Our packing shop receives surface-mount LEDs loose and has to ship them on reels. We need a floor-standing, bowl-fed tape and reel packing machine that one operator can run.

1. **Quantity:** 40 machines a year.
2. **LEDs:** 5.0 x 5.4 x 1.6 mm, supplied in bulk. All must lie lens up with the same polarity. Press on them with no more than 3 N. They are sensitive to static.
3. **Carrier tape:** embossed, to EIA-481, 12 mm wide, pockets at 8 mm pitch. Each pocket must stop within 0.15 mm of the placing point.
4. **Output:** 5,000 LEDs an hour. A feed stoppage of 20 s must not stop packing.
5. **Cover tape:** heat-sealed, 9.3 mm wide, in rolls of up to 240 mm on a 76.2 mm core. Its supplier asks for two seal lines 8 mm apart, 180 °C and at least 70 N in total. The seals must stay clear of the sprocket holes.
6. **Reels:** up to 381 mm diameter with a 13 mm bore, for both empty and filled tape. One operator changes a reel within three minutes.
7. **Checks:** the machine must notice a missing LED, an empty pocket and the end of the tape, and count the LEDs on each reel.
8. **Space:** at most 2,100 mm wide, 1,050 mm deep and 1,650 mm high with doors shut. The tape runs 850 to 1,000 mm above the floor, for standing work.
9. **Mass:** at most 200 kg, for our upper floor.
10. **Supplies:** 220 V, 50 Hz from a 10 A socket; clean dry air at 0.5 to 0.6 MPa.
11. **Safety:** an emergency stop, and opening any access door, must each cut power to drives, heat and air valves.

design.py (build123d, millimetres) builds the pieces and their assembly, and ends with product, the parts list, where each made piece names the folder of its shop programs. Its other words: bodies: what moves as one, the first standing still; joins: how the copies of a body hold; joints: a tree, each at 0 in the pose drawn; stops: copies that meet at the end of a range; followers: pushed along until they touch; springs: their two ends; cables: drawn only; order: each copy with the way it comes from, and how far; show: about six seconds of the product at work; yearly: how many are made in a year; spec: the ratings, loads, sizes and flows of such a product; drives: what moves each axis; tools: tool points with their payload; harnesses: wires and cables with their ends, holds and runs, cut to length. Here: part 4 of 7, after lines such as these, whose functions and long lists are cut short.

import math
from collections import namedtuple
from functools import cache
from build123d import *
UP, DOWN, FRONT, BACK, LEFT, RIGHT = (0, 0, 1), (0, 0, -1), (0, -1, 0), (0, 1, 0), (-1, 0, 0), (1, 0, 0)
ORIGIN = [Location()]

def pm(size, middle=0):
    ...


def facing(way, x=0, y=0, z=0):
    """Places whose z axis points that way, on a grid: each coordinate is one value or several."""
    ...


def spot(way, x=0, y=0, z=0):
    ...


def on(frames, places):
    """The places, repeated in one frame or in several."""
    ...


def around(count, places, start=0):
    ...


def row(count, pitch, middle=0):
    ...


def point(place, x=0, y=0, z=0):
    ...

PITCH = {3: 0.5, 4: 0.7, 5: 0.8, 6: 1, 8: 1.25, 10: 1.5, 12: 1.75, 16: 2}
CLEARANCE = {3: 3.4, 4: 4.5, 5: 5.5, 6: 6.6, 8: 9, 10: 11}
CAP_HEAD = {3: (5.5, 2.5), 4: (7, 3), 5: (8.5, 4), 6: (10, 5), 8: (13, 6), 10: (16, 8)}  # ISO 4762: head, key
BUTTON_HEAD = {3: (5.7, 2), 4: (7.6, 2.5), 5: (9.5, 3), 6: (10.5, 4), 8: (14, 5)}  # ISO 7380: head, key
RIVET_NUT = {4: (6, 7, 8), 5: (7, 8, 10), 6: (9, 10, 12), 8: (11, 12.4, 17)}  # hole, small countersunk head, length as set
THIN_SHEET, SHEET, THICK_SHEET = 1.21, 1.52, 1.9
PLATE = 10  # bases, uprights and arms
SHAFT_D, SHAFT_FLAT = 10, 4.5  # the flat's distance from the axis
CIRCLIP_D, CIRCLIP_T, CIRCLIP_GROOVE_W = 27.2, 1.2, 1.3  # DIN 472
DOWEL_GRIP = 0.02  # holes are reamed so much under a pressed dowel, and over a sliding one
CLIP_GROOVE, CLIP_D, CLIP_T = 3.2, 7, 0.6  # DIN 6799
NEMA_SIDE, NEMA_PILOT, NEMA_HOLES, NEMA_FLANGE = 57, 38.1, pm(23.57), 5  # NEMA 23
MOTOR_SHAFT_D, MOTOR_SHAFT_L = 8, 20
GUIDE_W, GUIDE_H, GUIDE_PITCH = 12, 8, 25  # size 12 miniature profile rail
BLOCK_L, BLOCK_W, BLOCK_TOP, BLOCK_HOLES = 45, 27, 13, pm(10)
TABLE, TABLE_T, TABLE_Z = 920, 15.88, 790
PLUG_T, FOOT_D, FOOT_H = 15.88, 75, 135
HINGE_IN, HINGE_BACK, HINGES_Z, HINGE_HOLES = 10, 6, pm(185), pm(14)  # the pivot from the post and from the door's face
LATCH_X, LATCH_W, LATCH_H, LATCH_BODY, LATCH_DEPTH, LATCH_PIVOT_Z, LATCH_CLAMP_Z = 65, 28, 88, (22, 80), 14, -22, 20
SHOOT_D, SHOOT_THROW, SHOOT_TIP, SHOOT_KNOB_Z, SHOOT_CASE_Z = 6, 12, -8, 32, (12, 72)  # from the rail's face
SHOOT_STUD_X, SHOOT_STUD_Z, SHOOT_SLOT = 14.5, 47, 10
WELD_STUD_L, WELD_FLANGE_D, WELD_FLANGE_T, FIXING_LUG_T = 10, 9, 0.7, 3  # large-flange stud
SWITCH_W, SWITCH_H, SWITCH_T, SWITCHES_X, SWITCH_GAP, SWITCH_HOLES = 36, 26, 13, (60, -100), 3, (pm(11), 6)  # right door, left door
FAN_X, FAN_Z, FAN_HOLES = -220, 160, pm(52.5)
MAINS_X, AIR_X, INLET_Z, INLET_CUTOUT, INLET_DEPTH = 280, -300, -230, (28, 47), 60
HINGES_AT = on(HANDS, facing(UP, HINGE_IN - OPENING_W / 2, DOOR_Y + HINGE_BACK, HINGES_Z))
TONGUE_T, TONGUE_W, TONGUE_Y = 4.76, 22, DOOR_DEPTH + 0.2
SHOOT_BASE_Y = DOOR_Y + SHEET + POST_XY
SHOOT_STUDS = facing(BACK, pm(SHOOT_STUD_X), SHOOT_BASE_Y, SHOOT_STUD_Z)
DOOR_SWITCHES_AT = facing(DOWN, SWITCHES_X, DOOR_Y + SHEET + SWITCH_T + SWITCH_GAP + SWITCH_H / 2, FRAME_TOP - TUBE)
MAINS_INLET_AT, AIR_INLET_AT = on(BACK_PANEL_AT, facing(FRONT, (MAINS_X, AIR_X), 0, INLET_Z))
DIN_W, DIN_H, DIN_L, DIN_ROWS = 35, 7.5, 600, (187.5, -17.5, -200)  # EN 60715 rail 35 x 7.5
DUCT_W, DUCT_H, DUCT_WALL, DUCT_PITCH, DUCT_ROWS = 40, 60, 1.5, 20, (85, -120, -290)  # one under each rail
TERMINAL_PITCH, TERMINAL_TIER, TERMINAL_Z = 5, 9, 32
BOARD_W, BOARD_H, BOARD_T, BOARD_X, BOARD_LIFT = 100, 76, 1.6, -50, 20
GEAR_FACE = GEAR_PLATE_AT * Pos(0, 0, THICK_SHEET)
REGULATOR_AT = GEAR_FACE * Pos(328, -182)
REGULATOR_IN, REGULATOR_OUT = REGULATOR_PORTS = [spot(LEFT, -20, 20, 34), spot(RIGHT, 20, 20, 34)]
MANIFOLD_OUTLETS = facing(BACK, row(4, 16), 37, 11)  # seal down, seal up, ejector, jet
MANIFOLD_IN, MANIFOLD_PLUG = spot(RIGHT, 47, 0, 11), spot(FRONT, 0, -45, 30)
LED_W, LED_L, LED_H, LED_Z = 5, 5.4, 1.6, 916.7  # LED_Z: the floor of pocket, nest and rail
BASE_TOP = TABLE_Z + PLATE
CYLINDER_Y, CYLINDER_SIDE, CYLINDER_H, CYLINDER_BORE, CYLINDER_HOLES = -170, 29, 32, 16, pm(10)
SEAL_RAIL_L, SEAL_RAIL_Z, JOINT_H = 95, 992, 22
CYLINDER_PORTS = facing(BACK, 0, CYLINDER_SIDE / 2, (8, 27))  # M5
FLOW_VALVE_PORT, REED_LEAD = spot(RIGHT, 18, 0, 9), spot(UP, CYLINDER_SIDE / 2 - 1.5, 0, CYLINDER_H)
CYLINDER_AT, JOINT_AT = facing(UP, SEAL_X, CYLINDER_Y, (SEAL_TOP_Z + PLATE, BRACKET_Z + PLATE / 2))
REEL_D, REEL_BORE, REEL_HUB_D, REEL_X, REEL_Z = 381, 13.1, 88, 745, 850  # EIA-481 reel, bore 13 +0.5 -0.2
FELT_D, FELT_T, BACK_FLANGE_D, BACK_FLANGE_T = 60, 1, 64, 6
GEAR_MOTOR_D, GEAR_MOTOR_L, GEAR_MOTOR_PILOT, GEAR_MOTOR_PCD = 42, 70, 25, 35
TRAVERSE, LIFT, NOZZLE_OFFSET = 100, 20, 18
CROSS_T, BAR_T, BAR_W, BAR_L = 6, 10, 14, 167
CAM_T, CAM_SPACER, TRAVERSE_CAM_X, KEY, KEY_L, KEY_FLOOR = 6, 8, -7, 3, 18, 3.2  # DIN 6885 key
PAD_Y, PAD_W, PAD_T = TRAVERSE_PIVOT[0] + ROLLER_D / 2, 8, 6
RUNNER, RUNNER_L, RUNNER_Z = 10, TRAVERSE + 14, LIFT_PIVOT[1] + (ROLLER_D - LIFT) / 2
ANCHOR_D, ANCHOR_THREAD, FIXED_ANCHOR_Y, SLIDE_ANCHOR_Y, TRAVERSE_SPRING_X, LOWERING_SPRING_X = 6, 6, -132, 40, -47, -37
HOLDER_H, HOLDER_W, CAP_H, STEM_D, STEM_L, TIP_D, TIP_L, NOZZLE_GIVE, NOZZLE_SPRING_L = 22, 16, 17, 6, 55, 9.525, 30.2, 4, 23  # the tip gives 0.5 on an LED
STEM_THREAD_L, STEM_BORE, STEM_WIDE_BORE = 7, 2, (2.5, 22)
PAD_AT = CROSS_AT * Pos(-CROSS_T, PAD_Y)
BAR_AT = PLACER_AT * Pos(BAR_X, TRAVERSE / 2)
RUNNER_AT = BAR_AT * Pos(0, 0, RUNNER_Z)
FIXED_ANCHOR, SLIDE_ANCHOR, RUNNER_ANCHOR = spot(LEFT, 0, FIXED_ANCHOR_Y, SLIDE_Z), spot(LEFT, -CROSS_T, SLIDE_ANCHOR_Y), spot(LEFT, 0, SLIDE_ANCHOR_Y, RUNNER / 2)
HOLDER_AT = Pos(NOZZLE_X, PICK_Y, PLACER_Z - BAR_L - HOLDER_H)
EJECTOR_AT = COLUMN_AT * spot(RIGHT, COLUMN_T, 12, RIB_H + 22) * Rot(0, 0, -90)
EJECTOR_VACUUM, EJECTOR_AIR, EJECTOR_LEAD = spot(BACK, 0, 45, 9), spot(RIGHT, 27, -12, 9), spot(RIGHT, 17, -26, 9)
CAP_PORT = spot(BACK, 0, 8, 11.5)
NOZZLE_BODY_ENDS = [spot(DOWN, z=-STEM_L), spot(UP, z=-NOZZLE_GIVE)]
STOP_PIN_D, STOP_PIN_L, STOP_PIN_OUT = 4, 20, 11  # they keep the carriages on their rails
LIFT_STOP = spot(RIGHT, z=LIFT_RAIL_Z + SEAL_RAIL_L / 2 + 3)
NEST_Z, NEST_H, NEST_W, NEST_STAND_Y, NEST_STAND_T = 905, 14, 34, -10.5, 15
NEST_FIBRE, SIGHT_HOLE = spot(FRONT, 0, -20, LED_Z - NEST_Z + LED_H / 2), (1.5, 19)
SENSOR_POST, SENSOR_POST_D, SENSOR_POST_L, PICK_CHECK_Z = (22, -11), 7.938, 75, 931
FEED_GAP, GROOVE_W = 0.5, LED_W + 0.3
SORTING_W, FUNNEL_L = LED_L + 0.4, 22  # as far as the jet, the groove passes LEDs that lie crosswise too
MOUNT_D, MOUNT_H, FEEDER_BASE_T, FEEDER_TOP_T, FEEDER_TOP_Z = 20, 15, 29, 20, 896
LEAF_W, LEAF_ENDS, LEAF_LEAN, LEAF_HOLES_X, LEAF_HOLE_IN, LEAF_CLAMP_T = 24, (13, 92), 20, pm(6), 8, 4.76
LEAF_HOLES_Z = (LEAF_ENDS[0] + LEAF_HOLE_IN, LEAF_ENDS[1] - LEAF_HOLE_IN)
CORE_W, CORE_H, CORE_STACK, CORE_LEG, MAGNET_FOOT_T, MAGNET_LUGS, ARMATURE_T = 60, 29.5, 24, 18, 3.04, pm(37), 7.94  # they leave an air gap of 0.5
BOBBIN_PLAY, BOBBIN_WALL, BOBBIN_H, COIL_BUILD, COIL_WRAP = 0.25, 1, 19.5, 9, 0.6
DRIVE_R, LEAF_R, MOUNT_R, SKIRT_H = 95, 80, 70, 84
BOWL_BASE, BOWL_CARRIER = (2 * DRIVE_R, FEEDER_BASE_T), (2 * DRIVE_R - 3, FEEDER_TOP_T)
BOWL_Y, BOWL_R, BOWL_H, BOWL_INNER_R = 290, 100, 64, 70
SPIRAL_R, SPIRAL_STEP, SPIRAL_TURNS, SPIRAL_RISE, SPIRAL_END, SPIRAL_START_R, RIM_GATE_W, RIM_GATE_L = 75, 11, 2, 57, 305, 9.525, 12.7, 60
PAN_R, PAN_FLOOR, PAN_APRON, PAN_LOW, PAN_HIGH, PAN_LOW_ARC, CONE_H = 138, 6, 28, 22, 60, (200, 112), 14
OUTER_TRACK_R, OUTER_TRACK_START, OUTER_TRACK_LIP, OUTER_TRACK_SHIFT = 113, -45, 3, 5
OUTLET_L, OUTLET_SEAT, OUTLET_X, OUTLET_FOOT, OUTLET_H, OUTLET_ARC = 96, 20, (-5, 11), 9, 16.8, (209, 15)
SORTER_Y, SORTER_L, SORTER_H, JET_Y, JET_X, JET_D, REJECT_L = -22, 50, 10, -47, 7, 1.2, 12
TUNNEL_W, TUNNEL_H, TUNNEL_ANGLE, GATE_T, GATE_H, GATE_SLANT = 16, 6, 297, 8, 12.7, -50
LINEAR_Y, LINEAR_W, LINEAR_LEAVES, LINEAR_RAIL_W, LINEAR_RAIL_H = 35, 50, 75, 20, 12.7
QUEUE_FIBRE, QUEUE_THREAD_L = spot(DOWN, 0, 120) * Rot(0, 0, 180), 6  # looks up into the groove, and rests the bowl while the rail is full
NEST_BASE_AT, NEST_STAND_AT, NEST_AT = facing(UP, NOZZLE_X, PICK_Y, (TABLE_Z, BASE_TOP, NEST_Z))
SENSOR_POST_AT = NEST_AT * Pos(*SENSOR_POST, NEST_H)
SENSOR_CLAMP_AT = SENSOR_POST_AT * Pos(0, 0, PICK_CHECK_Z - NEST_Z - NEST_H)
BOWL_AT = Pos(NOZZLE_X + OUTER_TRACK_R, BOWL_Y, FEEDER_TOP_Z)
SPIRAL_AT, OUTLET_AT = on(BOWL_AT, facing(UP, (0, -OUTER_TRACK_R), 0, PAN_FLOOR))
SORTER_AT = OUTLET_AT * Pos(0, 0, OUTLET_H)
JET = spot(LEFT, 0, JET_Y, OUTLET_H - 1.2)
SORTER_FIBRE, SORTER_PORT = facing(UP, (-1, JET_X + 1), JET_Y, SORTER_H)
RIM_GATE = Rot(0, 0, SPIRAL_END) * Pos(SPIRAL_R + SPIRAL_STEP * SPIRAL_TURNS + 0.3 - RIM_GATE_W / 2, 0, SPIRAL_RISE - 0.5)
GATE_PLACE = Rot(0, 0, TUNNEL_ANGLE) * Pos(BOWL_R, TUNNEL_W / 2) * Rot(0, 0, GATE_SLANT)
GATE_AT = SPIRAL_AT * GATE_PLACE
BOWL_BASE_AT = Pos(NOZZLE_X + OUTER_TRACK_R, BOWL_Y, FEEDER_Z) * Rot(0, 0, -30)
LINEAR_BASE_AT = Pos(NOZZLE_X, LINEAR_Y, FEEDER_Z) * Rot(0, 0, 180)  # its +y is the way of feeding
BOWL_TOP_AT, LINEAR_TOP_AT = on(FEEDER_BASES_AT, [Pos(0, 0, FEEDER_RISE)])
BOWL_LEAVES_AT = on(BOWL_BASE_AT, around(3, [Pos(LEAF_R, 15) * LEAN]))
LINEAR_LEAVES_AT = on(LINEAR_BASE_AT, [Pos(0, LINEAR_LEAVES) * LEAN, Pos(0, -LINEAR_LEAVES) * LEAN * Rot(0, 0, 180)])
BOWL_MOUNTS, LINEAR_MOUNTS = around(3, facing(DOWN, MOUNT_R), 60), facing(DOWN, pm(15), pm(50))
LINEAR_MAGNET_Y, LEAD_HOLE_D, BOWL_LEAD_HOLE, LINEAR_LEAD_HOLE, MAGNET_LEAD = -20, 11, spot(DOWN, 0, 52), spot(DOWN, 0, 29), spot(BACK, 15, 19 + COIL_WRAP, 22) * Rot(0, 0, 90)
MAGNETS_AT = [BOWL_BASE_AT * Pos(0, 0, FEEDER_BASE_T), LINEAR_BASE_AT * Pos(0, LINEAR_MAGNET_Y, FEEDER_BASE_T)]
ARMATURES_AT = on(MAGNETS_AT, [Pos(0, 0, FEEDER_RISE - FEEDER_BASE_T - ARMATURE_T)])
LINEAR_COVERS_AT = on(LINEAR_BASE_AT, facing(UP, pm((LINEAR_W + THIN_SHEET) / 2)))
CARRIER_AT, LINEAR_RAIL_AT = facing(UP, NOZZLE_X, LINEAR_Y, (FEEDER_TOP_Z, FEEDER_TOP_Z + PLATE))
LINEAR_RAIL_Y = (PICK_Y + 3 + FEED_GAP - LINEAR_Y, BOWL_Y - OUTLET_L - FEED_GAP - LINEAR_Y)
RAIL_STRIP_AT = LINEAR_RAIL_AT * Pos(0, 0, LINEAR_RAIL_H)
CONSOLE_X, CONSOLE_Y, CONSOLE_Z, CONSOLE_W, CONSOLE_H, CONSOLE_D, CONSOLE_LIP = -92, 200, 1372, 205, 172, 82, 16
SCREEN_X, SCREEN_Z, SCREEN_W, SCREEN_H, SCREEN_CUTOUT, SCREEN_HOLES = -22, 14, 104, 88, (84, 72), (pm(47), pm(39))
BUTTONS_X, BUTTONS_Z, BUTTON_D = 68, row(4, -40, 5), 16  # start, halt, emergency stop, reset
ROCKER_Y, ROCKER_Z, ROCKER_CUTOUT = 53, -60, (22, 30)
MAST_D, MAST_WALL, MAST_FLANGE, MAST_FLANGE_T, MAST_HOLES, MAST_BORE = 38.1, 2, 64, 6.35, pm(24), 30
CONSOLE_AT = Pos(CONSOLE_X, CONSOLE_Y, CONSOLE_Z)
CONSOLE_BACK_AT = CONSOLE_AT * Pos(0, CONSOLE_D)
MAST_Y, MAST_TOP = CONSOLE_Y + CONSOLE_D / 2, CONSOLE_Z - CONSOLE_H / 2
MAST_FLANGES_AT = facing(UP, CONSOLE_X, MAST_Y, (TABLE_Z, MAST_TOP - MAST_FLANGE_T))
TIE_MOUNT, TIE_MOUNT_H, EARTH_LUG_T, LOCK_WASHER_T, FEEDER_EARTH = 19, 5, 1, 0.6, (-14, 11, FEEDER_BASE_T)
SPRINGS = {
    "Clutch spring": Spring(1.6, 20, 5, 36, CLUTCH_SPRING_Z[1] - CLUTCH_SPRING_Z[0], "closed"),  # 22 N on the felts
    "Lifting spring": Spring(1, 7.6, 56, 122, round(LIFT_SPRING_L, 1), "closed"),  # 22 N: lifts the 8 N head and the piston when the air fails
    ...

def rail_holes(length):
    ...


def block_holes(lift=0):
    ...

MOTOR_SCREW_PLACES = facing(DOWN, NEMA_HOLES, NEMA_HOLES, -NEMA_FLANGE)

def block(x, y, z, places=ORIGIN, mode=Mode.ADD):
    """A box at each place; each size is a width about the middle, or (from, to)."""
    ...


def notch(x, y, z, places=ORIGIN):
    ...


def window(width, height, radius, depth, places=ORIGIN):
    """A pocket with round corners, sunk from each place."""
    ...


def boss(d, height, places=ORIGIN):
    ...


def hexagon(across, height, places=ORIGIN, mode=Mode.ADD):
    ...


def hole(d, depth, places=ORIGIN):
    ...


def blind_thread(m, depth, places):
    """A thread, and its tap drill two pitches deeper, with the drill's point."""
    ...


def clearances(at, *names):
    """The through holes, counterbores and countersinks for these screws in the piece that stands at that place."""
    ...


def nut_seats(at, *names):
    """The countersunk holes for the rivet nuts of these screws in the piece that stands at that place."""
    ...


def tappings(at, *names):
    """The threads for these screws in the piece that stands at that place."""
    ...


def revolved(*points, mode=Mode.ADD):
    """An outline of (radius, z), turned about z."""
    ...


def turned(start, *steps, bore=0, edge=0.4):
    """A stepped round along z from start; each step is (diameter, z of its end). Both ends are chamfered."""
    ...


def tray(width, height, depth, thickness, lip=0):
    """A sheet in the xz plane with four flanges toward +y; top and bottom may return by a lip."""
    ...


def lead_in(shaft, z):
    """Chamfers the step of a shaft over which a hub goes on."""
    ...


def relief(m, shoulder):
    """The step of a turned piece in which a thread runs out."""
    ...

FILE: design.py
def make_push_pad():
    with BuildPart() as pad:
        block((-PAD_T, 0), (0, PAD_W), (-15, 34))
        clearances(PAD_AT, "Push pad screw")
    return pad.part


def make_lift_runner():
    """Rides on the lift lever's roller over the whole traverse."""
    with BuildPart() as runner:
        block((0, RUNNER), RUNNER_L, (0, RUNNER))
        hole(4, RUNNER, [RUNNER_ANCHOR])
        tappings(RUNNER_AT, "Runner screw")
    return runner.part


def make_lift_bar():
    with BuildPart() as bar:
        block((-BAR_T, 0), BAR_W, (-BAR_L - 1, RUNNER_Z))
        block((-BAR_T, 0), 38, pm(BAR_W / 2, RUNNER_Z + RUNNER / 2))
        fillet(bar.edges().filter_by(Axis.X).sort_by_distance((0, 0, RUNNER_Z))[:2], 5)
        hole(STOP_PIN_D - DOWEL_GRIP, BAR_T, [LIFT_STOP])
        clearances(BAR_AT, "Runner screw")
        tappings(BAR_AT, "Lift rail screw")
        blind_thread(4, 11, facing(DOWN, -BAR_T / 2, 0, -BAR_L - 1))
    return bar.part


def make_nozzle_holder():
    with BuildPart() as holder:
        block(HOLDER_W, (-NOZZLE_OFFSET - 10, 8), (0, HOLDER_H))
        notch(HOLDER_W, BAR_W + 0.05, (HOLDER_H - 1, HOLDER_H), facing(UP, y=-NOZZLE_OFFSET))
        hole(STEM_D, HOLDER_H, facing(DOWN))
        clearances(HOLDER_AT, "Holder screw")
    return holder.part


def make_nozzle_stem():
    neck, run_out = relief(5, 0)
    with BuildPart() as stem:
        turned(-NOZZLE_GIVE - STEM_THREAD_L, (5, -NOZZLE_GIVE - run_out), (neck, -NOZZLE_GIVE), (STEM_D - 0.04, HOLDER_H), (neck, HOLDER_H + run_out), (5, HOLDER_H + STEM_THREAD_L), bore=STEM_BORE)
        lead_in(stem, HOLDER_H)
        hole(*STEM_WIDE_BORE, facing(DOWN, z=-NOZZLE_GIVE - STEM_THREAD_L))
    return stem.part


def make_nozzle_body():
    """Seats the spring, and stops the nozzle's give against the holder."""
    with BuildPart() as body:
        turned(-STEM_L, (12, -NOZZLE_SPRING_L), (8, -NOZZLE_GIVE), bore=5 - PITCH[5])
        hole(5, STEM_THREAD_L + 1.5, NOZZLE_BODY_ENDS)
    return body.part


def make_nozzle_cap():
    """Takes the hose fitting; its flat runs on the lift bar and keeps the nozzle from turning."""
    with BuildPart() as head:
        block(12, (BAR_W / 2 + 0.05 - NOZZLE_OFFSET, 8), (0, CAP_H))
        blind_thread(5, 8.5, facing(DOWN))
        blind_thread(5, 5.3, [CAP_PORT])
    return head.part


def make_nozzle_tip():
    with BuildPart() as tip:
        revolved((1, -TIP_L), (2, -TIP_L), (2, 8 - TIP_L), (TIP_D / 2, 13 - TIP_L), (TIP_D / 2, 0), (1.95, 0), (1.95, 1.6), (2.5, 1.6), (2.5, 5.5), (2, 6), (1, 6))
    return tip.part


# ---------------------------------------------------------------- nest
def make_nest_base():
    with BuildPart() as base:
        block(46, (-28, 20), (0, PLATE))
        clearances(NEST_BASE_AT, "Nest stand screw", "Nest base screw")
    return base.part


def make_nest_stand():
    with BuildPart() as stand:
        block(NEST_W, pm(NEST_STAND_T / 2, NEST_STAND_Y), (0, NEST_Z - BASE_TOP))
        tappings(NEST_STAND_AT, "Nest stand screw", "Nest screw")
    return stand.part


def make_nest():
    floor, stop = LED_Z - NEST_Z, -LED_L / 2
    with BuildPart() as nest:
        block((-NEST_W / 2, SENSOR_POST[0] + 8), (-20, 3), (0, NEST_H))
        block(10, (-20, -8), (0, NEST_H + 4))
        notch(GROOVE_W, (stop, 3), (floor, NEST_H))
        hole(1.6, NEST_H - floor, facing(UP, pm(GROOVE_W / 2 - 0.4), stop + 0.4, NEST_H))  # corner reliefs
        blind_thread(4, 9.5, [NEST_FIBRE])
        hole(*SIGHT_HOLE, [NEST_FIBRE])
        clearances(NEST_AT, "Nest screw", "Sensor post screw")
    return nest.part


def make_sensor_post():
    with BuildPart() as post:
        turned(0, (SENSOR_POST_D, SENSOR_POST_L))
        tappings(SENSOR_POST_AT, "Sensor post screw")
    return post.part


def make_sensor_clamp():
    """Holds the fibre that sees the LED on the rising nozzle."""
    with BuildPart() as clamp:
        block(14, (-5 - SENSOR_POST_D / 2, 6 - SENSOR_POST[1]), 12)
        hole(8, 12, facing(UP, z=6))
        hole(4, 14, facing(RIGHT, 7, -SENSOR_POST[1]))
        tappings(SENSOR_CLAMP_AT, "Sensor clamp screw")
    return clamp.part


# ---------------------------------------------------------------- feeders
def leaf_seats(at, leaves, width):
    """Cuts away all that lies before each leaf spring's leaning seat."""
    notch(width, (0, 120), (-80, 160), on(at.inverse(), leaves))


def round_blank(d, thickness):
    with BuildPart() as blank:
        turned(0, (d, thickness))
    return blank.part


def make_bowl_base():
    with BuildPart() as base:
        add(round_blank(*BOWL_BASE))
        leaf_seats(BOWL_BASE_AT, BOWL_LEAVES_AT, (-LEAF_W / 2 - 2, 40))
        hole(LEAD_HOLE_D, FEEDER_BASE_T, [BOWL_LEAD_HOLE])
        blind_thread(6, 14, BOWL_MOUNTS)
        tappings(BOWL_BASE_AT, "Bowl leaf foot screw", "Magnet screw", "Skirt screw", "Feeder earth screw")
    return base.part


def make_bowl_carrier():
    with BuildPart() as plate:
        add(round_blank(*BOWL_CARRIER))
        leaf_seats(BOWL_TOP_AT, BOWL_LEAVES_AT, (-LEAF_W / 2 - 2, 40))
        tappings(BOWL_TOP_AT, "Bowl leaf head screw", "Armature screw", "Bowl bolt")
    return plate.part


def leaf_spring(thickness):
    with BuildPart() as leaf:
        block(LEAF_W, (0, thickness), LEAF_ENDS)
        hole(CLEARANCE[5], thickness, facing(FRONT, LEAF_HOLES_X, 0, LEAF_HOLES_Z))
    return leaf.part


def make_bowl_leaf_spring():  # three tune the bowl to about 100 Hz
    return leaf_spring(THICK_SHEET)


def make_linear_leaf_spring():  # two tune the rail to about 100 Hz
    return leaf_spring(SHEET)


def make_leaf_clamp():
    with BuildPart() as clamp:
        block(LEAF_W, (0, LEAF_CLAMP_T), 14)
        hole(CLEARANCE[5], LEAF_CLAMP_T, facing(FRONT, LEAF_HOLES_X))
    return clamp.part


def make_magnet_foot():
    with BuildPart() as foot:
        with BuildSketch():
            RectangleRounded(CORE_STACK + 4, 2 * MAGNET_LUGS[1] + 12, 3)
        extrude(amount=MAGNET_FOOT_T)
        clearances(MAGNETS_AT[0], "Magnet screw")
    return foot.part


def make_magnet_core():
    """A stack of E laminations; the back and the outer legs are half as wide as the middle leg."""
    with BuildPart() as core:
        block(CORE_STACK, CORE_W, (0, CORE_H))
        notch(CORE_STACK, CORE_W / 2 - CORE_LEG, (CORE_LEG / 2, CORE_H), facing(UP, y=pm(CORE_W / 4)))
    return core.part


def round_the_leg(build, z, mode=Mode.ADD):
    """A layer of this thickness round the bobbin's eye, between two heights."""
    with BuildSketch(Plane.XY.offset(z[0]), mode=Mode.PRIVATE) as outline:
        RectangleRounded(CORE_STACK + 2 * (BOBBIN_PLAY + build), CORE_LEG + 2 * (BOBBIN_PLAY + build), build)
    extrude(outline.sketch, z[1] - z[0], mode=mode)


def winding(start, build):
    between_cheeks = (BOBBIN_WALL, BOBBIN_H - BOBBIN_WALL)
    with BuildPart() as layers:
        round_the_leg(start + build, between_cheeks)
        round_the_leg(start, between_cheeks, Mode.SUBTRACT)
    return layers.part


def make_magnet_coil():
    return winding(BOBBIN_WALL, COIL_BUILD)


def make_coil_wrap():  # keeps fingers off the live winding
    return winding(BOBBIN_WALL + COIL_BUILD, COIL_WRAP)


def make_coil_bobbin():
    with BuildPart() as bobbin:
        round_the_leg(BOBBIN_WALL, (0, BOBBIN_H))
        for z in (0, BOBBIN_H - BOBBIN_WALL):
            round_the_leg(BOBBIN_WALL + COIL_BUILD + 1.5, (z, z + BOBBIN_WALL))
        notch(CORE_STACK + 2 * BOBBIN_PLAY, CORE_LEG + 2 * BOBBIN_PLAY, (0, BOBBIN_H))
    return bobbin.part


def make_armature():
    with BuildPart() as armature:
        block(36, CORE_W + 2, (0, ARMATURE_T))
        clearances(ARMATURES_AT[0], "Armature screw")
    return armature.part


def make_bowl_skirt():
    with BuildPart() as skirt:
        turned(0, (2 * (DRIVE_R + THIN_SHEET), SKIRT_H), bore=2 * DRIVE_R, edge=0)
        notch((-2 * DRIVE_R, 0), 1, (0, SKIRT_H))
        clearances(BOWL_BASE_AT, "Skirt screw")
    return skirt.part


def wound(section, start, sweep):
    """A solid through sections about z; section(share) gives the outline (radius, z) at each share of the sweep."""
    steps = math.ceil(sweep / 10)
    return Solid.make_loft([Wire.make_polygon([Vector(r, 0, z).rotate(Axis.Z, start + sweep * k / steps) for r, z in section(k / steps)]) for k in range(steps + 1)])


def sector(radii, heights, start, sweep, mode=Mode.ADD):
    with BuildSketch(Plane.XZ.rotated((0, 0, start)), mode=Mode.PRIVATE) as section:
        with Locations((radii[0], heights[0])):
            Rectangle(radii[1] - radii[0], heights[1] - heights[0], align=Align.MIN)
    revolve(section.sketch, Axis.Z, sweep, mode=mode)


def spiral_ledge(share):
    """The radius of the wall and the height of the ledge, at this share of the climb."""
    return SPIRAL_R + SPIRAL_STEP * SPIRAL_TURNS * share, (SPIRAL_RISE + 0.5) * share - 0.5


def make_bowl_spiral():
    """A stepped ledge climbs anticlockwise and leaves through a gate in the rim; a tunnel lets fallen parts back in."""
    halves = 2 * SPIRAL_TURNS

    def ledge(share):
        r, z = spiral_ledge(share)
        return [(BOWL_INNER_R - 5, z), (r - 2.6, z), (r, z + 0.2), (r, BOWL_H + 5), (BOWL_INNER_R - 5, BOWL_H + 5)]

    with BuildPart() as ring:
        turned(0, (2 * BOWL_R, BOWL_H), bore=2 * BOWL_INNER_R, edge=0)
        for half in range(halves):
            add(wound(lambda share: ledge((half + share) / halves), SPIRAL_END + 180 * half, 180), mode=Mode.SUBTRACT)
        hole(2 * SPIRAL_START_R, BOWL_H, [Rot(0, 0, SPIRAL_END) * spot(DOWN, SPIRAL_R - SPIRAL_START_R - 0.02)])
        with BuildSketch(RIM_GATE):
            SlotCenterPoint((0, RIM_GATE_L / 2), (0, 0), RIM_GATE_W)
        extrude(amount=BOWL_H, mode=Mode.SUBTRACT)
        notch((0, BOWL_R), TUNNEL_W, (0, TUNNEL_H), [Rot(0, 0, TUNNEL_ANGLE)])
        tappings(SPIRAL_AT, "Spiral screw")
    return ring.part


def outer_track_floor(angle):
    high, low = SPIRAL_RISE - 0.7, LED_Z - FEEDER_TOP_Z - PAN_FLOOR + 0.2
    return high + (low - high) * (angle - OUTER_TRACK_START) / (180 - math.degrees(math.asin(OUTLET_SEAT / OUTER_TRACK_R)) - OUTER_TRACK_START)


def make_outer_track():
    """Falls from the gate in the rim to the outlet, and narrows to one file along its lip: the other parts drop into the pan."""
    sweep, lip, outside = 180 - OUTER_TRACK_START, OUTER_TRACK_R + GROOVE_W / 2, OUTER_TRACK_R - OUTLET_X[0]

    def section(share):
        z = outer_track_floor(OUTER_TRACK_START + share * sweep)
        return [(BOWL_R - 1, 0), (outside, 0), (outside, z + OUTER_TRACK_LIP), (lip, z + OUTER_TRACK_LIP), (lip, z), (BOWL_R - 1, z)]

    with BuildPart() as track:
        add(wound(section, OUTER_TRACK_START, sweep))
        hole(2 * (BOWL_R + 0.2 + OUTER_TRACK_SHIFT), BOWL_H, [Rot(0, 0, OUTER_TRACK_START) * spot(DOWN, -OUTER_TRACK_SHIFT)])
        notch((-PAN_R, 0), (-1, OUTLET_SEAT), (0, BOWL_H))
        tappings(SPIRAL_AT, "Outer track screw")
    return track.part


def make_return_gate():
    """Lies aslant across the pan, and turns fallen parts into the tunnel."""
    middle = GATE_PLACE.inverse()
    with BuildPart() as gate:
        with BuildSketch():
            with Locations((20, GATE_T / 2)):
                Rectangle(80, GATE_T)
            with Locations(middle):
                Circle(PAN_R - SHEET - 0.3, mode=Mode.INTERSECT)
                Circle(BOWL_R + 0.2, mode=Mode.SUBTRACT)
        extrude(amount=GATE_H)
        tappings(GATE_AT, "Gate screw")
    return gate.part


def make_bowl_pan():
    with BuildPart() as pan:
        revolved((0, 0), (PAN_R - SHEET, 0), (PAN_R - SHEET, PAN_FLOOR), (BOWL_INNER_R - 8, PAN_FLOOR), (15, CONE_H), (0, CONE_H))
        clearances(BOWL_AT, "Spiral screw", "Outer track screw", "Gate screw", "Outlet screw", "Bowl bolt")
    return pan.part


def make_pan_wall():
    """A rolled band, high where the outer track is high."""
    with BuildPart() as wall:
        turned(-PAN_APRON, (2 * PAN_R, PAN_HIGH), bore=2 * (PAN_R - SHEET), edge=0)
        sector(pm(5, PAN_R), (PAN_LOW, PAN_HIGH), *PAN_LOW_ARC, Mode.SUBTRACT)
        notch(0.5, (0, PAN_R), (-PAN_APRON, PAN_HIGH))  # welded seam
        sector(pm(5, PAN_R), (PAN_FLOOR + OUTLET_FOOT - 0.5, PAN_HIGH), *OUTLET_ARC, Mode.SUBTRACT)
    return wall.part


def make_sorter_head():
    """Its slanted nose wipes off parts that ride on others; its fibre reads lens and corner mark, and the jet blows away what lies wrongly."""
    with BuildPart() as head:
        with BuildSketch():
            Polygon((OUTLET_X[0], SORTER_Y), (OUTLET_X[0], SORTER_Y - SORTER_L), (OUTLET_X[1] + 1.5, SORTER_Y - SORTER_L), (OUTLET_X[1] + 1.5, SORTER_Y + REJECT_L), (4, SORTER_Y + REJECT_L), align=None)
        extrude(amount=SORTER_H)
        hole(4, SORTER_H, [SORTER_FIBRE])
        hole(5, SORTER_H, [SORTER_PORT])
        clearances(SORTER_AT, "Sorter screw")
    return head.part


def make_bowl_outlet():
    floor, inner, sorted_y = LED_Z - FEEDER_TOP_Z - PAN_FLOOR + 0.1, SORTING_W - GROOVE_W / 2, JET_Y - REJECT_L / 2
    with BuildPart() as outlet:
        block(OUTLET_X, (-OUTLET_L, OUTLET_SEAT - 0.1), (OUTLET_FOOT, OUTLET_H))
        block((OUTLET_X[0], 3), (-6, OUTLET_SEAT - 0.1), (0, OUTLET_FOOT))
        notch(GROOVE_W, (-OUTLET_L, OUTLET_SEAT), (floor, OUTLET_H))
        with BuildSketch(Plane.XY.offset(floor)):
            Polygon((GROOVE_W / 2, sorted_y - FUNNEL_L), (inner, sorted_y), (inner, OUTLET_SEAT), (GROOVE_W / 2, OUTLET_SEAT), align=None)
        extrude(amount=OUTLET_H, mode=Mode.SUBTRACT)
        notch((OUTLET_X[0], 0), REJECT_L, (floor, OUTLET_H), facing(UP, y=JET_Y))
        hole(2, 3, facing(UP, JET_X, JET_Y, OUTLET_H))
        hole(JET_D, JET_X, [JET])
        tappings(OUTLET_AT, "Outlet screw", "Sorter screw")
    return outlet.part


def make_linear_base():
    with BuildPart() as base:
        block(LINEAR_W, 2 * LINEAR_LEAVES + 40, (0, FEEDER_BASE_T))
        leaf_seats(LINEAR_BASE_AT, LINEAR_LEAVES_AT, 2 * LINEAR_W)
        hole(LEAD_HOLE_D, FEEDER_BASE_T, [LINEAR_LEAD_HOLE])
        blind_thread(6, 14, LINEAR_MOUNTS)
        tappings(LINEAR_BASE_AT, "Linear leaf foot screw", "Magnet screw", "Linear cover screw", "Feeder earth screw")
    return base.part


def make_linear_top():
    with BuildPart() as top:
        block(LINEAR_W - 6, 2 * LINEAR_LEAVES + 80, (0, FEEDER_TOP_T))
        leaf_seats(LINEAR_TOP_AT, LINEAR_LEAVES_AT, 2 * LINEAR_W)
        tappings(LINEAR_TOP_AT, "Linear leaf head screw", "Armature screw", "Carrier screw")
    return top.part


def make_linear_cover():
    with BuildPart() as cover:
        block(THIN_SHEET, (-95, 50), (3, SKIRT_H + 3))
        fillet(cover.edges().filter_by(Axis.X), 3)
        clearances(LINEAR_COVERS_AT[0], "Linear cover screw")
    return cover.part


def make_rail_carrier():
    with BuildPart() as carrier:
        block(40, (-62, 108), (0, PLATE))
        clearances(CARRIER_AT, "Carrier screw", "Linear rail screw")
    return carrier.part


def make_feed_rail():
    with BuildPart() as rail:
        block(LINEAR_RAIL_W, LINEAR_RAIL_Y, (0, LINEAR_RAIL_H))
        notch(GROOVE_W, LINEAR_RAIL_Y, (LED_Z - FEEDER_TOP_Z - PLATE, LINEAR_RAIL_H))
        blind_thread(4, QUEUE_THREAD_L + 1.2, [QUEUE_FIBRE])
        hole(*SIGHT_HOLE, [QUEUE_FIBRE])
        tappings(LINEAR_RAIL_AT, "Linear rail screw", "Rail strip screw")
    return rail.part


def make_feed_rail_strip():
    with BuildPart() as strip:
        block((-1, LINEAR_RAIL_W / 2), LINEAR_RAIL_Y, (0, THIN_SHEET))
        clearances(RAIL_STRIP_AT, "Rail strip screw")
    return strip.part


# ---------------------------------------------------------------- console
def make_mast():
    with BuildPart() as mast:
        turned(0, (MAST_D, MAST_TOP - TABLE_Z - 2 * MAST_FLANGE_T), bore=MAST_D - 2 * MAST_WALL, edge=0)
    return mast.part


def make_mast_flange():
    with BuildPart() as flange:
        with BuildSketch():
            RectangleRounded(MAST_FLANGE, MAST_FLANGE, 6)
            Circle(MAST_BORE / 2, mode=Mode.SUBTRACT)
        extrude(amount=MAST_FLANGE_T)
        tappings(MAST_FLANGES_AT[0], "Mast screw")
    return flange.part


def make_console_box():
    with BuildPart() as box:
        tray(CONSOLE_W, CONSOLE_H, CONSOLE_D, THICK_SHEET, CONSOLE_LIP)
        window(*SCREEN_CUTOUT, 1, THICK_SHEET, facing(FRONT, SCREEN_X, 0, SCREEN_Z))
        hole(BUTTON_D + 0.2, THICK_SHEET, facing(FRONT, BUTTONS_X, 0, BUTTONS_Z))
        notch(*ROCKER_CUTOUT, (-THICK_SHEET, 0), facing(LEFT, -CONSOLE_W / 2, ROCKER_Y, ROCKER_Z))
        hole(MAST_BORE, THICK_SHEET, facing(DOWN, 0, CONSOLE_D / 2, -CONSOLE_H / 2))
        clearances(CONSOLE_AT, "Console screw", "Screen screw")
        nut_seats(CONSOLE_AT, "Console back screw")
    return box.part

def make_console_back():
    with BuildPart() as back:
        with BuildSketch(Plane.XZ):
            RectangleRounded(CONSOLE_W, CONSOLE_H, 2)
        extrude(amount=-THICK_SHEET)
        clearances(CONSOLE_BACK_AT, "Console back screw")
    return back.part


# ---------------------------------------------------------------- standard parts
@cache
def make_screw(standard, m, length):
    lead = min(0.12 * m, 0.6)
    shank = [(0, -length), (m / 2 - lead, -length), (m / 2, lead - length)]
    with BuildPart() as screw:
        if standard == "ISO4762":
            (head, key), top, depth = CAP_HEAD[m], m, 0.55 * m
            revolved(*shank, (m / 2, 0), (head / 2, 0), (head / 2, 0.9 * m), (head / 2 - 0.1 * m, m), (0, m))
        elif standard == "ISO7380":
            (head, key), top, depth = BUTTON_HEAD[m], 0.55 * m, 0.33 * m
            with BuildSketch(Plane.XZ):
                with BuildLine():
                    Polyline((0.62 * key, top), (0, top), *shank, (m / 2, 0), (head / 2, 0), (head / 2, 0.08 * m))
                    RadiusArc((head / 2, 0.08 * m), (0.62 * key, top), -1.1 * m)
                make_face()
            revolve(axis=Axis.Z)
        elif standard == "ISO4017":
            revolved(*shank, (m / 2, 0), (0, 0))
            hexagon(m + 3, 0.7 * m)
            return screw.part
        elif standard == "ISO10642":
            key, top, depth = BUTTON_HEAD[m][1], 0, 0.44 * m
            revolved(*shank, (m / 2, -0.62 * m), (1.12 * m, 0), (0, 0))
        else:
            key, top, depth = m / 2, 0, 0.39 * min(length, 6)
            revolved(*shank, (m / 2, 0), (0, 0))
        hexagon(key, -depth, facing(UP, z=top), Mode.SUBTRACT)
    return screw.part


def make_ring(outside, bore, height):
    """Washers, felts, rolls of tape and the room that a coil spring takes."""
    with BuildPart() as ring:
        turned(0, (outside, height), bore=bore, edge=0)
    return ring.part


def make_felt_washer():
    return make_ring(FELT_D, REEL_BORE, FELT_T)


def coil_spring(name):
    spring = SPRINGS[name]
    return make_ring(spring.outer, spring.outer - 2 * spring.wire, spring.fitted_length)


def make_clutch_spring():
    return coil_spring("Clutch spring")


def make_lifting_spring():
    return coil_spring("Lifting spring")


def make_nozzle_spring():
    return coil_spring("Nozzle spring")


def make_traverse_spring():
    return coil_spring("Traverse spring")


def make_lowering_spring():
    return coil_spring("Lowering spring")


def make_clip():
    with BuildPart() as clip:
        turned(0, (CLIP_D, CLIP_T), bore=CLIP_GROOVE, edge=0)
        notch((0, CLIP_D), 2.7, (0, CLIP_T))
    return clip.part


def make_circlip():
    eyes = facing(UP, 11, pm(3.4))
    with BuildPart() as circlip:
        turned(0, (CIRCLIP_D, CIRCLIP_T), bore=CIRCLIP_D - 5, edge=0)
        notch((0, CIRCLIP_D), 6, (0, CIRCLIP_T))
        boss(4, CIRCLIP_T, eyes)
        hole(2, CIRCLIP_T, on(eyes, facing(DOWN)))
    return circlip.part


def make_key():
    with BuildPart() as key:
        with BuildSketch():
            SlotOverall(KEY_L, KEY, rotation=90)
        extrude(amount=KEY)
    return key.part


def make_spring_anchor(*hooks):
    """A post with a groove for each hook."""
    with BuildPart() as post:
        turned(-ANCHOR_THREAD, (4, 0), *(step for z in hooks for step in ((ANCHOR_D, z - 1), (3.5, z + 1))), (ANCHOR_D, hooks[-1] + 3))
    return post.part


def make_nut(m, across, height):
    with BuildPart() as nut:
        hexagon(across, height)
        corner, fall = 0.6 * across, 0.06 * across
        revolved((m / 2, 0), (across / 2, 0), (corner, fall), (corner, height - fall), (across / 2, height), (m / 2, height), mode=Mode.INTERSECT)
    return nut.part


def make_lock_nut(m, across, height, top):
    """A nut under the collar of its nylon insert."""
    with BuildPart() as nut:
        add(make_nut(m, across, height))
        revolved((m / 2, height), (0.47 * across, height), (0.4 * across, top), (m / 2, top))
    return nut.part


def make_dowel(d, length):
    with BuildPart() as dowel:
        turned(0, (d, length), edge=d / 10)
    return dowel.part


def make_outer_ring(outside, inner_ring, width):
    with BuildPart() as ring:
        turned(0, (outside, width), bore=inner_ring + 0.1, edge=0.3)
        hole(outside - 4, 0.3, [spot(DOWN), spot(UP, z=width)])
    return ring.part


# ---------------------------------------------------------------- bought units
def make_levelling_foot():
    with BuildPart() as foot:
        revolved((0, 0), (FOOT_D / 2, 0), (FOOT_D / 2, 9), (FOOT_D / 2 - 4, 12), (19, 20), (17, 32), (8, 32), (8, FOOT_H - 1), (7, FOOT_H), (0, FOOT_H))
        hexagon(30, 13, facing(UP, z=32))
    return foot.part


@cache
def make_rivet_nut(m):
    d, head, length = RIVET_NUT[m]
    with BuildPart() as nut:
        revolved((m / 2, 0), (m / 2, -length), (d / 2, -length), (d / 2, (d - head) / 2), (head / 2, 0))
    return nut.part


def make_hinge_frame_leaf():
    with BuildPart() as leaf:
        block((-HINGE_IN, 3 - HINGE_IN), (10, 26), 44)
        block((-HINGE_IN, 2.5), (10, 14), 14)
        block(5, (0, 14), 14)
        turned(-20, (4, -7), (8, 7), (4, 20), edge=0)
        clearances(HINGES_AT[0], "Hinge post screw")
    return leaf.part


DOOR_LEAF_HOLES = facing(FRONT, 10, 2 * SHEET - HINGE_BACK, HINGE_HOLES)


def make_hinge_door_leaf():
    with BuildPart() as leaf:
        block((0, 30), (2 * SHEET - HINGE_BACK, 3), 44)
        boss(8, 44, facing(UP, z=-22))
        notch(10, 10, 14.2)
        hole(4.06, 44, facing(UP, z=22))
        hole(4, 8, DOOR_LEAF_HOLES)
    return leaf.part


STUD_HOLE = ((CLEARANCE[4], FIXING_LUG_T), (WELD_FLANGE_D + 0.5, WELD_FLANGE_T + 0.3))


def make_weld_stud(m, flange_d, flange_t):
    with BuildPart() as stud:
        turned(0, (m, flange_t + WELD_STUD_L))
        boss(flange_d, flange_t)
    return stud.part


def make_shoot_case():
    """Its slots let the bolt be set to the rail; the spring lies in the bore."""
    slots = on(SHOOT_STUDS, facing(DOWN, y=SHOOT_SLOT / 2))
    with BuildPart() as case:
        block(42, (SHOOT_BASE_Y, SHOOT_BASE_Y + FIXING_LUG_T), SHOOT_CASE_Z)
        block(12, (SHOOT_BASE_Y, 6), SHOOT_CASE_Z)
        fillet(case.edges().filter_by(Axis.Z).group_by(Axis.Y)[-1], 3)
        hole(SHOOT_D + 0.1, 58, facing(DOWN, z=SHOOT_CASE_Z[0]))
        notch(4.2, (0, 6), (SHOOT_KNOB_Z - 2, SHOOT_KNOB_Z + SHOOT_THROW + 2))
        for width, depth in STUD_HOLE:
            window(width, width + SHOOT_SLOT, 2, depth, slots)
    return case.part


def make_shoot_bolt():
    with BuildPart() as bolt:
        turned(SHOOT_TIP, (SHOOT_D, SHOOT_KNOB_Z + 12), edge=1)
        boss(4, 12, facing(BACK, z=SHOOT_KNOB_Z))
        boss(12, 10, facing(BACK, 0, 12, SHOOT_KNOB_Z))
    return bolt.part


def make_door_switch():
    with BuildPart() as switch:
        block(SWITCH_W, SWITCH_H, (0, SWITCH_T))
        fillet(switch.edges().filter_by(Axis.Z), 2)
        clearances(DOOR_SWITCHES_AT[0], "Door switch screw")
    return switch.part


def make_switch_actuator():
    with BuildPart() as actuator:
        block(SWITCH_W, SWITCH_H, (0, SWITCH_T))
        fillet(actuator.edges().filter_by(Axis.Z), 2)
        notch(SWITCH_W, (-1, SWITCH_H), (FIXING_LUG_T, SWITCH_T))
        for d, depth in STUD_HOLE:
            hole(d, depth, facing(DOWN, *SWITCH_HOLES))
    return actuator.part


LATCH_CASE_HOLE = facing(BACK, 0, LATCH_DEPTH, LATCH_CLAMP_Z)


def make_latch_case():
    with BuildPart() as case:
        with BuildSketch(Plane.XZ):
            SlotOverall(LATCH_H - 2, LATCH_W - 2, rotation=90)
        extrude(amount=1)
        with BuildSketch(Plane.XZ):
            RectangleRounded(*LATCH_BODY, 10)
        extrude(amount=-LATCH_DEPTH)
        hole(14.1, LATCH_DEPTH + 1, facing(FRONT, 0, -1, LATCH_PIVOT_Z))
        hole(5, 8, LATCH_CASE_HOLE)
    return case.part


LATCH_HANDLE_HOLE = facing(UP, z=TONGUE_Y + TONGUE_T - 0.2)


def make_latch_handle():
    with BuildPart() as handle:
        with BuildSketch(Plane.XY.offset(-1.1)):
            with Locations((0, LATCH_PIVOT_Z)):
                SlotOverall(LATCH_H, LATCH_W, rotation=90)
        extrude(amount=-4)
        fillet(handle.faces().sort_by(Axis.Z)[0].edges(), 1.5)
        turned(-2, (14, TONGUE_Y), edge=0)
        block(8, 8, (TONGUE_Y, TONGUE_Y + TONGUE_T - 0.2))
        hole(5, 10, LATCH_HANDLE_HOLE)
    return handle.part


FAN_FIXING = facing(DOWN, FAN_HOLES, FAN_HOLES)


def make_fan():
    with BuildPart() as fan:
        with BuildSketch():
            RectangleRounded(120, 120, 6)
            Circle(57, mode=Mode.SUBTRACT)
            Circle(22)
        extrude(amount=25)
        block((20, 58), 4, (0, 3), around(4, ORIGIN, 45))
        block((18, 54), 26, 1.2, around(7, [Pos(0, 0, 14) * Rot(35, 0, 0)]))
        hole(4, 25, FAN_FIXING)
    return fan.part


def make_mains_inlet():
    """IEC 60320 C14 socket under a fuse drawer and a rocker; the filter lies behind."""
    socket = Pos(0, -13, FIXING_LUG_T)
    with BuildPart() as inlet:
        block(50, 56, (0, FIXING_LUG_T))
        block(INLET_CUTOUT[0] - 0.6, INLET_CUTOUT[1] - 0.6, (-INLET_DEPTH, 0))
        fillet(inlet.edges().filter_by(Axis.Z), 2)
        with BuildSketch(socket):
            Polygon((-12, -8), (12, -8), (12, 3.5), (7.5, 8), (-7.5, 8), (-12, 3.5), align=None)
        extrude(amount=-17, mode=Mode.SUBTRACT)
        block(2, 4, (-17, -5), on(socket, facing(UP, pm(7), -2)))
        block(2, 4, (-17, -2), on(socket, facing(UP, y=2)))
        block(24, 8, (0, FIXING_LUG_T + 1), facing(UP, y=2))
        block(19, 13, (0, FIXING_LUG_T + 4), facing(UP, y=15))
        clearances(MAINS_INLET_AT, "Inlet screw")
    return inlet.part


def make_air_inlet():
    with BuildPart() as inlet:
        turned(-24, (14, -14), (16, 0), (15, 14))
        hexagon(19, 5)
        hole(8, 38, facing(UP, z=14))
    return inlet.part


def make_tie_mount():
    with BuildPart() as mount:
        block(TIE_MOUNT, TIE_MOUNT, (0, 2))
        block(10, 8, (0, TIE_MOUNT_H))
        notch(5, 8, (2, TIE_MOUNT_H - 1.2))
    return mount.part


def make_board_spacer():
    with BuildPart() as spacer:
        turned(-6, (3, 1))
        hexagon(5.5, BOARD_LIFT)
        hole(3, 7, facing(UP, z=BOARD_LIFT))
    return spacer.part


def make_grommet(d, wall):
    with BuildPart() as grommet:
        turned(-wall - 2, (d + 2, -wall), (d, 0), (1.25 * d, 2), bore=d - 4)
    return grommet.part


def make_din_rail():
    with BuildPart() as rail:
        block(DIN_L, 27, (0, DIN_H))
        block(DIN_L, DIN_W, (DIN_H - 1, DIN_H))
        notch(DIN_L, 25, (1, DIN_H))
        clearances(GEAR_FACE * Pos(0, DIN_ROWS[0]), "DIN rail screw")
    return rail.part


def make_duct_lid(length):
    with BuildPart() as lid:
        block(length, DUCT_W + 2.5, (DUCT_H - 5, DUCT_H + 1.2))
        notch(length, DUCT_W + 0.1, (DUCT_H - 3.05, DUCT_H))
        notch(length, DUCT_W - 1, (DUCT_H - 5, DUCT_H))
    return lid.part


def make_duct(length, at, branches=()):
    """The fingers are broken out where another duct branches off."""
    with BuildPart() as duct:
        block(length, DUCT_W, (0, DUCT_H))
        notch(length, DUCT_W - 2 * DUCT_WALL, (2, DUCT_H))
        notch(length, 1.2, (DUCT_H - 5.2, DUCT_H - 3), facing(UP, y=pm(DUCT_W / 2)))
        notch(12, DUCT_W, (12, DUCT_H), facing(UP, row(length // DUCT_PITCH - 1, DUCT_PITCH)))
        for branch in branches:
            notch(DIN_L + DUCT_W, DUCT_W, (12, DUCT_H), [at.inverse() * branch])
        clearances(at, "Duct screw")
    return duct.part


def din_clip(width):
    """Snaps behind the lips of an EN 60715 rail."""
    block(width, DIN_W + 5, (-4, 0))
    notch(width, DIN_W + 0.1, (-1.05, 0))
    notch(width, DIN_W - 1, (-4, 0))


def terminals(unit, way):
    """The mouth of each terminal on the upper (BACK) or lower (FRONT) edge, in as many tiers as the width needs."""
    (width, height, depth), names = unit.size, (unit.top if way == BACK else unit.bottom).split()
    across = math.ceil(len(names) / math.ceil(len(names) / ((width - 2) // TERMINAL_PITCH)))
    xs = row(across, TERMINAL_PITCH)
    return {name: spot(way, xs[k % across], way[1] * height / 2, min(TERMINAL_Z, depth - 22) - TERMINAL_TIER * (k // across)) for k, name in enumerate(names)}


def make_control_gear(unit):
    width, height, depth = unit.size
    mouths = [*terminals(unit, BACK).values(), *terminals(unit, FRONT).values()]
    shoulder, face = mouths[0].position.Z + TERMINAL_TIER, facing(UP, z=depth)
    with BuildPart() as case:
        block(width, height, (0, shoulder))
        block(width, min(height - 24, max(45, height - 40)), (0, depth))
        din_clip(width)
        hole(3.5, 8, mouths)
        hole(4, 4, [Pos(x, y, shoulder) for x, y in sorted({tuple(point(mouth, z=-6)[:2]) for mouth in mouths})])
        if "toggle" in unit.front:
            notch(width - 4, 22, (-2, 0), face)
            block(width - 6, (2, 9), (-2, 7), face)
        if "display" in unit.front:
            notch(0.8 * width, (2, 18), (-0.6, 0), face)
            block(0.3 * width, 5, (0, 1), on(face, facing(UP, pm(width / 4), -6)))
        if "knob" in unit.front:
            boss(20, 12, on(face, facing(UP, y=-26)))
        if "vents" in unit.front:
            notch(width - 8, 2.5, (-3, 0), on(face, facing(UP, y=row(7, 7))))
    return case.part


def push_in(d, ports):
    """Collets for hoses, standing behind each mouth."""
    boss(d + 5, 12, on(ports, facing(DOWN)))
    hole(d, 12, ports)


def make_valve_manifold():
    with BuildPart() as manifold:
        block(70, 50, (0, 22))
        din_clip(70)
        block(15, (-30, 30), (22, 50), facing(UP, row(3, 19)))
        block(57, (-45, -30), (22, 44))
        push_in(4, MANIFOLD_OUTLETS)
        push_in(8, [MANIFOLD_IN])
    return manifold.part


def make_filter_regulator():
    with BuildPart() as unit:
        block(40, (0, 85), (0, 2))
        block(40, (0, 40), (2, 50))
        boss(32, 70, facing(FRONT, z=30))
        boss(28, 24, facing(BACK, 0, 40, 30))
        boss(36, 16, facing(UP, 0, 20, 50))
        hole(8, 12, REGULATOR_PORTS)
        clearances(REGULATOR_AT, "Regulator screw")
    return unit.part


def make_stepper_case(length):
    with BuildPart() as case:
        block(NEMA_SIDE, NEMA_SIDE, (-length, 0))
        fillet(case.edges().filter_by(Axis.Z), 4)
        window(19, 19, 4.5, length - NEMA_FLANGE, facing(DOWN, pm(NEMA_SIDE / 2), pm(NEMA_SIDE / 2), -length))
        boss(NEMA_PILOT, 1.6)
        hole(5, NEMA_FLANGE, MOTOR_SCREW_PLACES)
        hole(MOTOR_SHAFT_D + 0.1, 42, facing(UP, z=1.6))
    return case.part


def make_motor_shaft():
    with BuildPart() as shaft:
        turned(-40, (MOTOR_SHAFT_D, MOTOR_SHAFT_L))
        notch(MOTOR_SHAFT_D, (3.5, MOTOR_SHAFT_D), (5, MOTOR_SHAFT_L))
    return shaft.part


GEAR_MOTOR_HOLES = around(4, facing(UP, GEAR_MOTOR_PCD / 2), 45)


def make_gear_motor_case():
    with BuildPart() as case:
        turned(-GEAR_MOTOR_L, (GEAR_MOTOR_D - 4, -32), (GEAR_MOTOR_D, 0), (GEAR_MOTOR_PILOT, 2))
        hole(MOTOR_SHAFT_D + 0.1, 42.4, facing(UP, z=2))
        hole(3, 7, GEAR_MOTOR_HOLES)
    return case.part


def make_coupling(d, length):
    """A beam coupling with a clamping hub at each end: the driven shaft at z = 0, the motor's at the other."""
    with BuildPart() as coupling:
        turned(0, (d, length), bore=MOTOR_SHAFT_D)
        hole(SHAFT_D, length / 2, facing(DOWN))
        notch(d, (-d / 4, d), 0.6, [Pos(0, 0, z) * Rot(0, 0, 180 * k) for k, z in enumerate(row(4, 2.4, length / 2))])
        notch((0, d), 0.8, length / 2, facing(UP, z=(0, length)))
        hole(5.5, d / 4, facing(BACK, d / 3, d / 2, (4, length - 4)))
    return coupling.part


def make_guide_rail(length):
    with BuildPart() as rail:
        block(length, GUIDE_W, (0, GUIDE_H))
        notch(length, 2, (4.5, 6.5), facing(UP, y=pm(GUIDE_W / 2)))
        hole(3.5, GUIDE_H, rail_holes(length))
        hole(6, 4.5, rail_holes(length))
    return rail.part


def make_guide_block():
    with BuildPart() as carriage:
        block(BLOCK_L, BLOCK_W, (3, BLOCK_TOP))
        notch(BLOCK_L, GUIDE_W + 0.06, (0, GUIDE_H + 0.3))
        block(BLOCK_L, 1.9, (4.53, 6.47), facing(UP, y=pm(GUIDE_W / 2)))
        hole(3, 4, block_holes())
    return carriage.part


def make_cylinder_case():
    with BuildPart() as case:
        block(CYLINDER_SIDE, CYLINDER_SIDE, (0, CYLINDER_H))
        chamfer(case.edges().filter_by(Axis.Z), 1.5)
        hole(CYLINDER_BORE, 16, facing(UP, z=26))
        hole(8.06, 10, facing(DOWN))
        hole(12, 20, facing(UP, z=27.5))
        hole(5, 4.5, CYLINDER_PORTS)
        hole(2, 10, CYLINDER_PORTS)
        notch(4, 2 * CYLINDER_H, (-3, 0), [spot(way, way[0] * CYLINDER_SIDE / 2, way[1] * CYLINDER_SIDE / 2) for way in (LEFT, RIGHT, FRONT)])  # switch grooves
        block(3, 4, (-20, 0), [REED_LEAD])
        clearances(CYLINDER_AT, "Cylinder screw")
    return case.part


PISTON_ROD_END = facing(DOWN, z=JOINT_AT.position.Z + JOINT_H - CYLINDER_AT.position.Z)


def make_cylinder_rod():
    with BuildPart() as rod:
        turned(PISTON_ROD_END[0].position.Z, (8, 20), (CYLINDER_BORE - 0.06, 26))
        hole(4, 9, PISTON_ROD_END)
    return rod.part


def make_floating_joint():
    with BuildPart() as joint:
        hexagon(10, 8)
        turned(8, (13, JOINT_H - 3), (8, JOINT_H), (4, JOINT_H + 7))
        hole(4, 8, facing(DOWN))
    return joint.part


def make_thermocouple():
    with BuildPart() as probe:
        turned(-6, (4, 0), (3, 10))
        hexagon(6, 3)
    return probe.part


FIBRE_TAIL, FIBRE_SIDE = spot(UP, z=14), spot(RIGHT, 9, 0, 7.5)


def make_fibre_head(thread, sleeve, tail=FIBRE_SIDE):
    """An M4 reflective fibre head; it looks along -z."""
    with BuildPart() as head:
        turned(-thread - sleeve, (1.4, -thread), (4, 1), edge=0.2)
        hexagon(7, 10)
        boss(3, 8, [tail * spot(DOWN)])
    return head.part


def make_home_sensor():
    with BuildPart() as sensor:
        turned(0, (8, 30), (6, 36))
    return sensor.part


def make_drag_plunger():
    with BuildPart() as plunger:
        turned(-30, (6, -3), (3, 0))
        hexagon(3, -3, facing(DOWN, z=-30), Mode.SUBTRACT)
    return plunger.part


def make_flow_valve():
    with BuildPart() as valve:
        turned(-3.5, (5, 0), (9, 15), (3, 21), (6, 25))
        hexagon(7, 2, facing(UP, z=15))
        boss(7, 8, facing(RIGHT, z=9))
        push_in(4, [FLOW_VALVE_PORT])
        hole(2, 13, facing(DOWN, z=-3.5))
        hole(2, 18, [FLOW_VALVE_PORT])
    return valve.part


def make_ejector():
    with BuildPart() as ejector:
        block(34, 70, (0, 18))
        push_in(4, [EJECTOR_VACUUM, EJECTOR_AIR])
        clearances(EJECTOR_AT, "Ejector screw")
    return ejector.part


FITTING_MOUTH = spot(UP, z=16)


def make_hose_fitting():
    with BuildPart() as fitting:
        turned(-4, (5, 0), (8, 16))
        hexagon(8.5, 5)
        hole(2, 20, [FITTING_MOUTH])
        hole(4, 12, [FITTING_MOUTH])
    return fitting.part


SCREEN_FIXING = facing(DOWN, *SCREEN_HOLES)
